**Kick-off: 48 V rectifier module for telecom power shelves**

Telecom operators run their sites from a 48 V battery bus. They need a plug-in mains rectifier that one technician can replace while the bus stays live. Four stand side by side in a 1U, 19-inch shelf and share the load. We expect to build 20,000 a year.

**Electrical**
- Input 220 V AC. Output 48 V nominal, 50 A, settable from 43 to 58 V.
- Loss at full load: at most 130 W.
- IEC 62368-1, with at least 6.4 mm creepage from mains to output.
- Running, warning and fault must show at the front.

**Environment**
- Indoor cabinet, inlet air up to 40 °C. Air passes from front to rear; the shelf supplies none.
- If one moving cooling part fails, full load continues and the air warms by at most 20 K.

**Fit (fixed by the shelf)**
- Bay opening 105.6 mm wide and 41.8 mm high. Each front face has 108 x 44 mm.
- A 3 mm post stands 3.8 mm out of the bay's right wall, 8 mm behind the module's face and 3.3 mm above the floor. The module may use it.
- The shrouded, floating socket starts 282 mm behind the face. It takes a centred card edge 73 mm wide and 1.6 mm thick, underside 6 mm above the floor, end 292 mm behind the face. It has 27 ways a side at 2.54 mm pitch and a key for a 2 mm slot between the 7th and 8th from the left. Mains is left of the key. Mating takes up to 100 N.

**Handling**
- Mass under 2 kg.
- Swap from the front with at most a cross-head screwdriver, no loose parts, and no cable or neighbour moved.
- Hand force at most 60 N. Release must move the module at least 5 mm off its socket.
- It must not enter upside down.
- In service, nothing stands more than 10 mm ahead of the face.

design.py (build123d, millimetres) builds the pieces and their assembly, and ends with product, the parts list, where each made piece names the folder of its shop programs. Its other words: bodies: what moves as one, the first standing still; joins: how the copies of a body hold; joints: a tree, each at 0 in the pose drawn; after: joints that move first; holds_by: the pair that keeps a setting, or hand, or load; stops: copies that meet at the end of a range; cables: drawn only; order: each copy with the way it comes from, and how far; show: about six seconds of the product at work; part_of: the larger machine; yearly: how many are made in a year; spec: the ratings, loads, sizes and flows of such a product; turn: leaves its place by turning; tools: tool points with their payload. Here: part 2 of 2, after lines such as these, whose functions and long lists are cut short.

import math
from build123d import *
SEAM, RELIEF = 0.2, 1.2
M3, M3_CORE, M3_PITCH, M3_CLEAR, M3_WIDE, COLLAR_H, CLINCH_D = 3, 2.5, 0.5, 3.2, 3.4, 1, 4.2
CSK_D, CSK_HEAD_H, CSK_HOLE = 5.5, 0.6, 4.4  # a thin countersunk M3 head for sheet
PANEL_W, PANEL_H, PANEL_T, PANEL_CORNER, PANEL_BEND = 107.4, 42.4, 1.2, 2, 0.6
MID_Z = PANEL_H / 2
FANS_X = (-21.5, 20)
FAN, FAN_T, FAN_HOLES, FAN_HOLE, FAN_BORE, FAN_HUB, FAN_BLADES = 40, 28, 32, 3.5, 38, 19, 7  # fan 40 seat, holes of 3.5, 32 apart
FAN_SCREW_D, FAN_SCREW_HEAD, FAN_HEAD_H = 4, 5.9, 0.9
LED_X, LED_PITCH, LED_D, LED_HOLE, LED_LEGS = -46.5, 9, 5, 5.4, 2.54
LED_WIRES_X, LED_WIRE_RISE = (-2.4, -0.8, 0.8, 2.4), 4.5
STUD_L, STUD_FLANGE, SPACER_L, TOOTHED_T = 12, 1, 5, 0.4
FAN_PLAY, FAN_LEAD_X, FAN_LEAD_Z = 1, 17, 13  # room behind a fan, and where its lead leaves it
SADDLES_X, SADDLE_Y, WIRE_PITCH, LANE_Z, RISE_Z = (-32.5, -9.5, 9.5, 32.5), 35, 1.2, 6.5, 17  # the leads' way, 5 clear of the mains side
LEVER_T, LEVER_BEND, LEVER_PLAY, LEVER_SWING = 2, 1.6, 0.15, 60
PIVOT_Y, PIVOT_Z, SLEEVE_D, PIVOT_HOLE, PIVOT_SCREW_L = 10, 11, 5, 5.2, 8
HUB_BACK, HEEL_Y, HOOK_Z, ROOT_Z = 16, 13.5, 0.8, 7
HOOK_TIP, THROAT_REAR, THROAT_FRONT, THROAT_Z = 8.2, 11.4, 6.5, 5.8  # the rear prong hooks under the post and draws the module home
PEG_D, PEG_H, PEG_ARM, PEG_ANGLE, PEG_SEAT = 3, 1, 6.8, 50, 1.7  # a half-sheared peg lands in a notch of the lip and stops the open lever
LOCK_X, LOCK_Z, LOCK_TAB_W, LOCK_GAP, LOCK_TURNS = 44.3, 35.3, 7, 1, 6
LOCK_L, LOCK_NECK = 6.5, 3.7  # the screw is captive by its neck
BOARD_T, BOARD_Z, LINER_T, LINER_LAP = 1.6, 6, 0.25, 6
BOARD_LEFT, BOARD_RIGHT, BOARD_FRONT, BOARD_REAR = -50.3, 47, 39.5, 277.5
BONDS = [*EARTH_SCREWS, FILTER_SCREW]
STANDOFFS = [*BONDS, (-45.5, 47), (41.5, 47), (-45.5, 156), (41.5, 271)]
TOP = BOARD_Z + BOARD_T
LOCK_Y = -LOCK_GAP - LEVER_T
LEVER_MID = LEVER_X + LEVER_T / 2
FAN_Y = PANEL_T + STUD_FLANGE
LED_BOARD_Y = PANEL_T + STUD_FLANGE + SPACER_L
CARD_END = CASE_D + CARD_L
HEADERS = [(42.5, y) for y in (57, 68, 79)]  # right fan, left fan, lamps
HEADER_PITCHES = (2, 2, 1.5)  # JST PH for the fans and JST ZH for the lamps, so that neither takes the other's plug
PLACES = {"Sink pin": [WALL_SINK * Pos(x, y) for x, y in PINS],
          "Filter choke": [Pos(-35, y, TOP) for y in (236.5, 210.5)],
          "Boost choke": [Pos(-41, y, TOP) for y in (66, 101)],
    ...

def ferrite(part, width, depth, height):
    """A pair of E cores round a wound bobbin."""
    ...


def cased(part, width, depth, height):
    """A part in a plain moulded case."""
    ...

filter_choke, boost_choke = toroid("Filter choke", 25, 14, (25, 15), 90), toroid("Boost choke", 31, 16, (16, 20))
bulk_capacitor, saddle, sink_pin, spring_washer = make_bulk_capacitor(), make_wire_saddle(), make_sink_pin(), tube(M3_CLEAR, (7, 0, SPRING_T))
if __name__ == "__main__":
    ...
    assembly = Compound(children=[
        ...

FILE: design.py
        *[place * boost_choke for place in PLACES["Boost choke"]],  # Boost choke
        *[place * bulk_capacitor for place in PLACES["Bulk capacitor"]],  # Bulk capacitor
        PLACES["Resonant choke"][0] * ferrite("Resonant choke", 19, 20, 22),  # Resonant choke-1
        PLACES["Current transformer"][0] * ferrite("Current transformer", 17, 11, 13),  # Current transformer-1

        PLACES["Main transformer"][0] * ferrite("Main transformer", 34, 40, 31),  # Main transformer-1
        PLACES["Gate transformer"][0] * ferrite("Gate transformer", 17, 17, 13),  # Gate transformer-1
        PLACES["Flyback transformer"][0] * ferrite("Flyback transformer", 20, 21, 17),  # Flyback transformer-1
        PLACES["Output choke"][0] * ferrite("Output choke", 18, 19, 16),  # Output choke-1
        PLACES["Charging relay"][0] * cased("Charging relay", 29, 12.7, 15.7),  # Charging relay-1
        PLACES["Charging resistor"][0] * cased("Charging resistor", 17, 11, 21),  # Charging resistor-1
        *[place * sink_pin for place in PLACES["Sink pin"]],  # Sink pin
    ])


def copies(piece, *numbers):
    return [f"{piece}-{n}" for n in numbers]


def thread(start, end, male=True, d=M3, pitch=M3_PITCH):
    return [{"male": male, "d": d, "pitch": pitch, "from": [0, 0, start], "to": [0, 0, end]}]


def made(folder, material, finish, **more):
    return {"folder": folder, "material": material, "finish": finish, **more}


def bought(name, material, finish, grams, **more):
    return {"bought": name, "material": material, "finish": finish, "grams": grams, **more}


def put(names, way, travel):
    return {"put": names, "from": way, "travel": travel}


def lead(x, y, z, header, lane):
    """Four wires that leave a fan or the lamp board, run through the saddles in one of three lanes, and drop into a header."""
    low, high, wires = LANE_Z + lane * WIRE_PITCH, RISE_Z + lane * WIRE_PITCH, []
    for pin, (offset, colour) in enumerate(zip(LED_WIRES_X, ("black", "red", "yellow", "blue"))):
        side = (pin - 1.5) * WIRE_PITCH
        way = [([x + offset, y, z], REAR)]
        if y < FAN_T:  # along the left fan's side
            way += [([x + offset, FAN_Y + FAN_T - 2, low], REAR)]
        way += [([u, SADDLE_Y - side, low], RIGHT) for u in (x + 4, *SADDLES_X) if u > x]
        way += [([header[0] + side, BOARD_FRONT + 3, high], REAR), ([header[0], header[1] + (pin - 1.5) * HEADER_PITCHES[lane], TOP + 6], BELOW)]
        wires.append({"d": 1, "finish": f"{colour} plastic", "through": [["case", *point] for point in way]})
    return wires


ABOVE, BELOW, FRONT, REAR, LEFT, RIGHT = [0, 0, 1], [0, 0, -1], [0, -1, 0], [0, 1, 0], [-1, 0, 0], [1, 0, 0]
FAN_NAME = "fan 40 x 28 12 V 7 W 24 CFM 480 Pa, four wires"
LOCK_NAME = "captive panel screw M3 x 6.5 with a tapped press-in ferrule, cross recess"
LEDS = ["Green LED-1", "Yellow LED-1", "Red LED-1"]
WELDED = ["Weld stud-1", "Fan peg-1", "Fan peg-2"]
SOLDERED = [f"{part}-{n + 1}" for part, places in PLACES.items() for n in range(len(places))]
STAKED = [name for name in SOLDERED if name.startswith(("Boost choke", "Bulk capacitor", "Main transformer"))]  # with silicone, for their weight
ON_SINKS = {"Boost sink-1": (copies("Switch MOSFET", 1, 2) + copies("Boost diode", 1, 2), (1, 2, 3, 4), LEFT),
            "Bridge sink-1": (copies("Switch MOSFET", 3, 4), (5, 6), RIGHT),
            "Wall sink-1": (copies("Rectifier MOSFET", 1, 2, 3, 4), (7, 8, 9, 10), LEFT)}
PIVOT = {"at": [LEVER_MID, PIVOT_Y, PIVOT_Z], "axis": RIGHT}
UNLOCKED = 360 * LOCK_TURNS
POSTS, SADDLES = range(1, len(STANDOFFS) + 1), copies("Wire saddle", *range(1, len(SADDLES_X) + 1))

product = {
    "name": "48 V 50 A telecom rectifier module",
    "yearly": 20000,
    "part_of": "19-inch DC power shelf",

    "pieces": {
        "Base": made("base", "galvanised steel DX51D", "zinc steel"),
        "Cover": made("cover", "galvanised steel DX51D", "zinc steel"),
        "Front panel": made("front_panel", "steel DC01", "#414245 paint"),
        "Pivot bracket": made("pivot_bracket", "steel DC01", "#414245 paint"),
        "Corner bracket": made("corner_bracket", "steel DC01", "#414245 paint"),

        "Lever": made("lever", "structural steel S355", "zinc steel"),  # the cold-forming grade S355MC
        "Pivot sleeve": made("pivot_sleeve", "cold-heading steel C10C", "zinc steel"),
        "Label": made("label", "PET", "white plastic"),
        "Floor liner": made("floor_liner", "PC V0", "black plastic"),
        "Roof liner": made("roof_liner", "PC V0", "black plastic"),
        "Air baffle": made("air_baffle", "PC V0", "black plastic"),
        "Fan shim": made("fan_shim", "PC V0", "black plastic"),
        "Thermal pad": made("thermal_pad", "silicone", "light grey rubber"),  # ceramic-filled, on glass cloth
        "Boost sink": made("boost_sink", "aluminium 6063-T6", "aluminium"),
        "Bridge sink": made("bridge_sink", "aluminium 6063-T6", "aluminium"),
        "Wall sink": made("wall_sink", "aluminium 6063-T6", "aluminium"),
        "Main board": made("main_board", "FR4", "green plastic"),
        "LED board": made("led_board", "FR4", "green plastic"),
        "Fan frame": bought(FAN_NAME, "PBT-GF30 V0", "black plastic", 30),
        "Fan rotor": bought(FAN_NAME, "PBT-GF30 V0", "black plastic", 16),
        "Green LED": {"bought": "LED 5", "finish": "#0f5a3c plastic"},
        "Yellow LED": {"bought": "LED 5", "finish": "#8a8a30 plastic"},
        "Red LED": {"bought": "LED 5", "finish": "#5e1020 plastic"},
        "Sink pin": bought("knurled heat sink solder pin 2 x 5, collar 3 x 3.5, tail 1.5", "brass C360", "tin", 0.4),  # its knurl is drawn as a plain tight shank
        "Filter choke": bought("common-mode choke 2 x 1.5 mH 16 A, 25 x 14, loss 2.5 W", "ferrite and copper", "copper", 30),
        "Boost choke": bought("toroidal inductor 150 uH 16 A, 31 x 16, loss 7 W", "iron powder and copper", "copper", 62),
        "Bulk capacitor": bought("snap-in electrolytic capacitor 470 uF 450 V 105 C, 35 x 30, ripple 3.6 A at 65 C, loss 3 W", "aluminium", "#4a2a22 plastic", 42),
        "Resonant choke": bought("ferrite inductor 8 uH 16 A, 19 x 20 x 22, loss 4 W", "ferrite and copper", "dark grey plastic", 28),
        "Current transformer": bought("current transformer 1:200 20 A, reinforced, 17 x 11 x 13", "ferrite and copper", "dark grey plastic", 5),
        "Main transformer": bought("ferrite transformer 16:4+4, 50 uH, reinforced, 34 x 40 x 31, loss 16 W", "ferrite and copper", "dark grey plastic", 150),
        "Gate transformer": bought("gate-drive transformer 1:1:1, reinforced, 17 x 17 x 13", "ferrite and copper", "dark grey plastic", 7),
        "Flyback transformer": bought("flyback transformer EF20 12 V 1.7 A, reinforced, loss 1 W", "ferrite and copper", "yellow plastic", 14),
        "Output choke": bought("ferrite inductor 0.5 uH 60 A, 18 x 19 x 16, loss 1.5 W", "ferrite and copper", "dark grey plastic", 20),
        "Charging relay": bought("power relay 16 A 250 V AC, normally open, coil 12 V, reinforced, 29 x 12.7 x 15.7, loss 0.8 W", "PBT-GF30 V0", "black plastic", 14),
        "Charging resistor": bought("PTC charging resistor 50 ohm 265 V AC 2 J/K, 17 x 11 x 21", "PBT-GF30 V0", "black plastic", 7),
        "Switch MOSFET": bought("MOSFET TO-247 650 V 40 mOhm, loss 8 W", "epoxy and copper", "black plastic", 6),
        "Boost diode": bought("SiC diode TO-247-2 650 V 16 A, loss 5 W", "epoxy and copper", "black plastic", 6),
        "Rectifier MOSFET": bought("MOSFET TO-247 200 V 8 mOhm, loss 5.5 W", "epoxy and copper", "black plastic", 6),
        "Case screw": bought("countersunk screw M3 x 5, thin head 5.5 x 0.6, cross recess, locking patch", "steel", "zinc steel", 0.3, threads=thread(-CSK_HEAD_H, -5)),
        "Fan screw": bought("countersunk fan screw 4 x 10, thread-forming, cross recess", "steel", "nickel", 0.8, threads=thread(-FAN_HEAD_H, -10, d=FAN_SCREW_D, pitch=-1.4)),
        "Pivot screw": bought("wafer head screw M3 x 8, cross recess, locking patch", "steel", "zinc steel", 0.55, threads=thread(0, -PIVOT_SCREW_L)),
        "Lock screw": bought(LOCK_NAME, "steel", "zinc steel", 0.6, threads=thread(-LOCK_NECK, -LOCK_L)),
        "Lock ferrule": bought(LOCK_NAME, "steel", "zinc steel", 0.3),  # its knurl is drawn as a plain tight shank
        "Square washer": bought("square washer M3, 6 x 6 x 0.6", "steel", "zinc steel", 0.13),
        "Weld stud": bought("weld stud M3 x 12, ISO 13918 PT", "mild steel S235", "copper plated steel", 0.6, threads=thread(2, STUD_L)),
        "Fan peg": bought("plain weld pin 3 x 6, ISO 13918 UT", "mild steel S235", "copper plated steel", 0.4),
        "LED spacer": bought("round spacer M3 x 5, bore 3.2, outside 6", "aluminium", "aluminium", 0.3),
        "Toothed washer": bought("serrated lock washer M3, DIN 6798 A, 3.2 x 6 x 0.4", "spring steel", "zinc steel", 0.05),  # its teeth are left out
        "Spring washer": bought("conical spring washer M3, DIN 6796, 3.2 x 7 x 0.6", "spring steel", "zinc steel", 0.14),  # drawn pressed flat
        "Wire saddle": bought("self-adhesive wire saddle 10 x 7.5 x 9.5", "PA6 V0", "white plastic", 0.2),  # its gate is drawn shut
        "Lock nut": {"bought": "CLINCH M3"},
        "Pivot nut": {"bought": "CLINCH M3"},
        "LED nut": {"bought": "ISO4032 M3"},
        "Standoff": bought("self-clinching standoff M3 x 6, wide barrel 5.4", "steel", "zinc steel", 0.75, threads=thread(BOARD_Z, 0, male=False)),
        # board and sink screws go in with thread locker, but for those on toothed washers
        "Board screw": {"bought": "ISO7045 M3x6"},
        "Sink screw": {"bought": "ISO7045 M3x6"},
        "Device screw": bought("wafer head screw M3 x 12, cross recess, locking patch", "steel", "zinc steel", 0.7, threads=thread(0, -12)),
    },
    "bodies": {"case": ["Base-1"], "lever": ["Lever-1", "Lock ferrule-1"], "lock screw": ["Lock screw-1"],
               "left rotor": ["Fan rotor-1"], "right rotor": ["Fan rotor-2"]},
    "joins": [*[[name, "Base-1", "press"] for name in copies("Standoff", *POSTS)],
              ["Lock nut-1", "Front panel-1", "press"], ["Pivot nut-1", "Pivot bracket-1", "press"],  # all ten clinch: the sheet flows into an undercut
              *[[name, "Front panel-1", "weld"] for name in WELDED],  # by capacitor discharge
              *[[name, "Front panel-1", "weld"] for name in ("Pivot bracket-1", "Corner bracket-1")],  # by laser, through their feet, which leaves no bead
              *[[name, "Front panel-1", "glue"] for name in ("Fan shim-1", *SADDLES)],
              *[[name, "Main board-1", "solder"] for name in SOLDERED], *[[name, "LED board-1", "solder"] for name in LEDS],
              *[[name, "Main board-1", "glue"] for name in STAKED],
              ["Lock ferrule-1", "Lever-1", "press"], *[[name, "Wall sink-1", "press"] for name in copies("Sink pin", 1, 2)],
              ["Label-1", "Cover-1", "glue"], ["Roof liner-1", "Cover-1", "glue"], ["Air baffle-1", "Roof liner-1", "glue"], ["Floor liner-1", "Base-1", "glue"]],
    "joints": [
        {"name": "lever", "type": "hinge", "on": "case", "moves": "lever", **PIVOT, "range": [0, LEVER_SWING], "after": {"lock": UNLOCKED},
         "holds_by": ["Lock screw-1", "Lock nut-1"]},  # they hold it shut; undone, it swings freely in the hand
        {"name": "lock", "type": "screw", "on": "lever", "moves": "lock screw", "at": [LOCK_X, LOCK_Y, LOCK_Z], "axis": FRONT,
         "pitch": M3_PITCH, "range": [0, UNLOCKED]},  # the lever only carries this screw; its thread runs in the panel's nut
        *[{"name": f"{side} fan", "type": "hinge", "on": "case", "moves": f"{side} rotor", "at": [x, FAN_Y, MID_Z], "axis": REAR}
          for side, x in zip(("left", "right"), FANS_X)]],
    "stops": [{"joint": "lock", "at": UNLOCKED, "between": ["Lock screw-1", "Lock ferrule-1"]},
              {"joint": "lever", "at": 0, "between": ["Lock ferrule-1", "Front panel-1"]},
              {"joint": "lever", "at": LEVER_SWING, "between": ["Lever-1", "Base-1"]}],
    "cables": [*[wire for lane, x in enumerate(FANS_X[::-1]) for wire in lead(x - FAN_LEAD_X, FAN_Y + FAN_T, MID_Z - FAN_LEAD_Z, HEADERS[lane], lane)],
               *lead(LED_X, LED_BOARD_Y + BOARD_T, MID_Z + LED_WIRE_RISE, HEADERS[2], 2)],  # the leads' plugs are left out
    "order": [
        {"put": ["Base-1"]}, put(copies("Standoff", *POSTS), BELOW, 10), put(["Floor liner-1"], ABOVE, 45),
        {"group": "power board", "steps": [
            {"put": ["Main board-1"]},
            *[step for sink, (devices, numbers, way) in ON_SINKS.items() for step in (
                {"group": sink[:-2], "steps": [{"put": [sink]}, put(copies("Thermal pad", *numbers), way, 10), put(devices, way, 10),
                                               put(copies("Spring washer", *[len(BONDS) + n for n in numbers]), way, 10),
                                               put(copies("Device screw", *numbers), way, 15),
                                               *[put(copies("Sink pin", 1, 2), BELOW, 10)] * (sink == "Wall sink-1")]},
                put(["@" + sink[:-2]], ABOVE, 10))],
            put(copies("Sink screw", 1, 2, 3, 4), BELOW, 10),
            put([name for name in SOLDERED if not any(word in name for word in ("MOSFET", "diode", "pin"))], ABOVE, 40)]},  # all are soldered in one pass, before the varnish
        put(["@power board"], ABOVE, 45), put(copies("Case screw", 1, 2, 3, 4), RIGHT, 10),  # the wall sink first, while the board still floats
        put(copies("Toothed washer", 2, 3, 4, 5), ABOVE, 40), put(copies("Spring washer", 1, 2, 3, 4), ABOVE, 40), put(copies("Board screw", *POSTS), ABOVE, 40),
        {"group": "front", "steps": [
            {"put": ["Front panel-1"]}, put(WELDED, REAR, 45), put(["Lock nut-1"], REAR, 10),
            {"group": "pivot seat", "steps": [{"put": ["Pivot bracket-1"]}, put(["Pivot nut-1"], LEFT, 10)]},
            put(["@pivot seat"], REAR, 15), put(["Corner bracket-1"], REAR, 15), put(["LED spacer-1"], REAR, 15),
            {"group": "lamps", "steps": [{"put": ["LED board-1"]}, put(LEDS, FRONT, 10)]}, put(["@lamps"], REAR, 15),
            put(["Toothed washer-1"], REAR, 10), put(["LED nut-1"], REAR, 10), put(["Fan shim-1"], REAR, 45),
            put(["Fan frame-1", "Fan rotor-1"], REAR, 45), put(["Fan frame-2", "Fan rotor-2"], REAR, 45), put(copies("Fan screw", 1, 2), FRONT, 15),
            put(SADDLES, ABOVE, 45)]},
        put(["@front"], FRONT, 45), put(copies("Case screw", 10, 11), BELOW, 10),
        {"group": "latch", "steps": [{"put": ["Lever-1"]}, put(["Lock ferrule-1"], FRONT, 10)]},  # the loose lever's tab lies on the anvil
        {"put": ["@latch"], "turn": {**PIVOT, "angle": 30}, "path": [[PEG_H / 2 + LEVER_PLAY, 0, 0], [0, -28, 20]]},
        *[put([name], RIGHT, 10) for name in ("Pivot sleeve-1", "Square washer-1", "Pivot screw-1")],
        put(["Lock screw-1"], FRONT, 10),  # screwed through the ferrule's lip, which then keeps it captive
        {"group": "lid", "steps": [{"put": ["Cover-1"]}, {"put": ["Roof liner-1"], "path": [[COLLAR_H + SEAM, 0, 0], [0, 0, -40]]},
                                   put(["Air baffle-1"], BELOW, 40), put(["Label-1"], ABOVE, 5)]},
        put(["@lid"], ABOVE, 40), put(copies("Case screw", 5, 6), RIGHT, 10), put(copies("Case screw", 7, 8, 9, 14), LEFT, 10),
        put(copies("Case screw", 12, 13), REAR, 10)],
    "show": [{"move": {"lock": UNLOCKED}, "seconds": 1}, {"move": {"lever": LEVER_SWING}, "seconds": 1}, {"move": {"lever": 0}, "seconds": 0.8},
             {"move": {"lock": 0}, "seconds": 1}, {"light": True, "seconds": 0.4},
             {"move": {"left fan": -1800, "right fan": -1800}, "seconds": 2, "steady": True}],
    "spec": {"size": [PANEL_W, CARD_END + 6, PANEL_H], "grams": 1700, "volts": 220, "watts": 2400,  # mains in, power out
             "loads": [{"on": "Lever-1", "newtons": 100, "way": REAR, "at": [LEVER_MID, HOOK_TIP + 1, HOOK_Z + 1.5]},
                       {"on": "Main board-1", "newtons": 100, "way": FRONT, "at": [0, CARD_END, BOARD_Z + BOARD_T / 2]}],  # the socket's mating force
             "mates": [["Fan frame-1", "fan 40"]],
             "swap": {"pull": FRONT, "grip": "Lever-1", "release": "lever", "tools": True, "undo": ["Lock screw-1"]},
             "air": {"in": FRONT, "watts": 136, "rise": 20}},
}
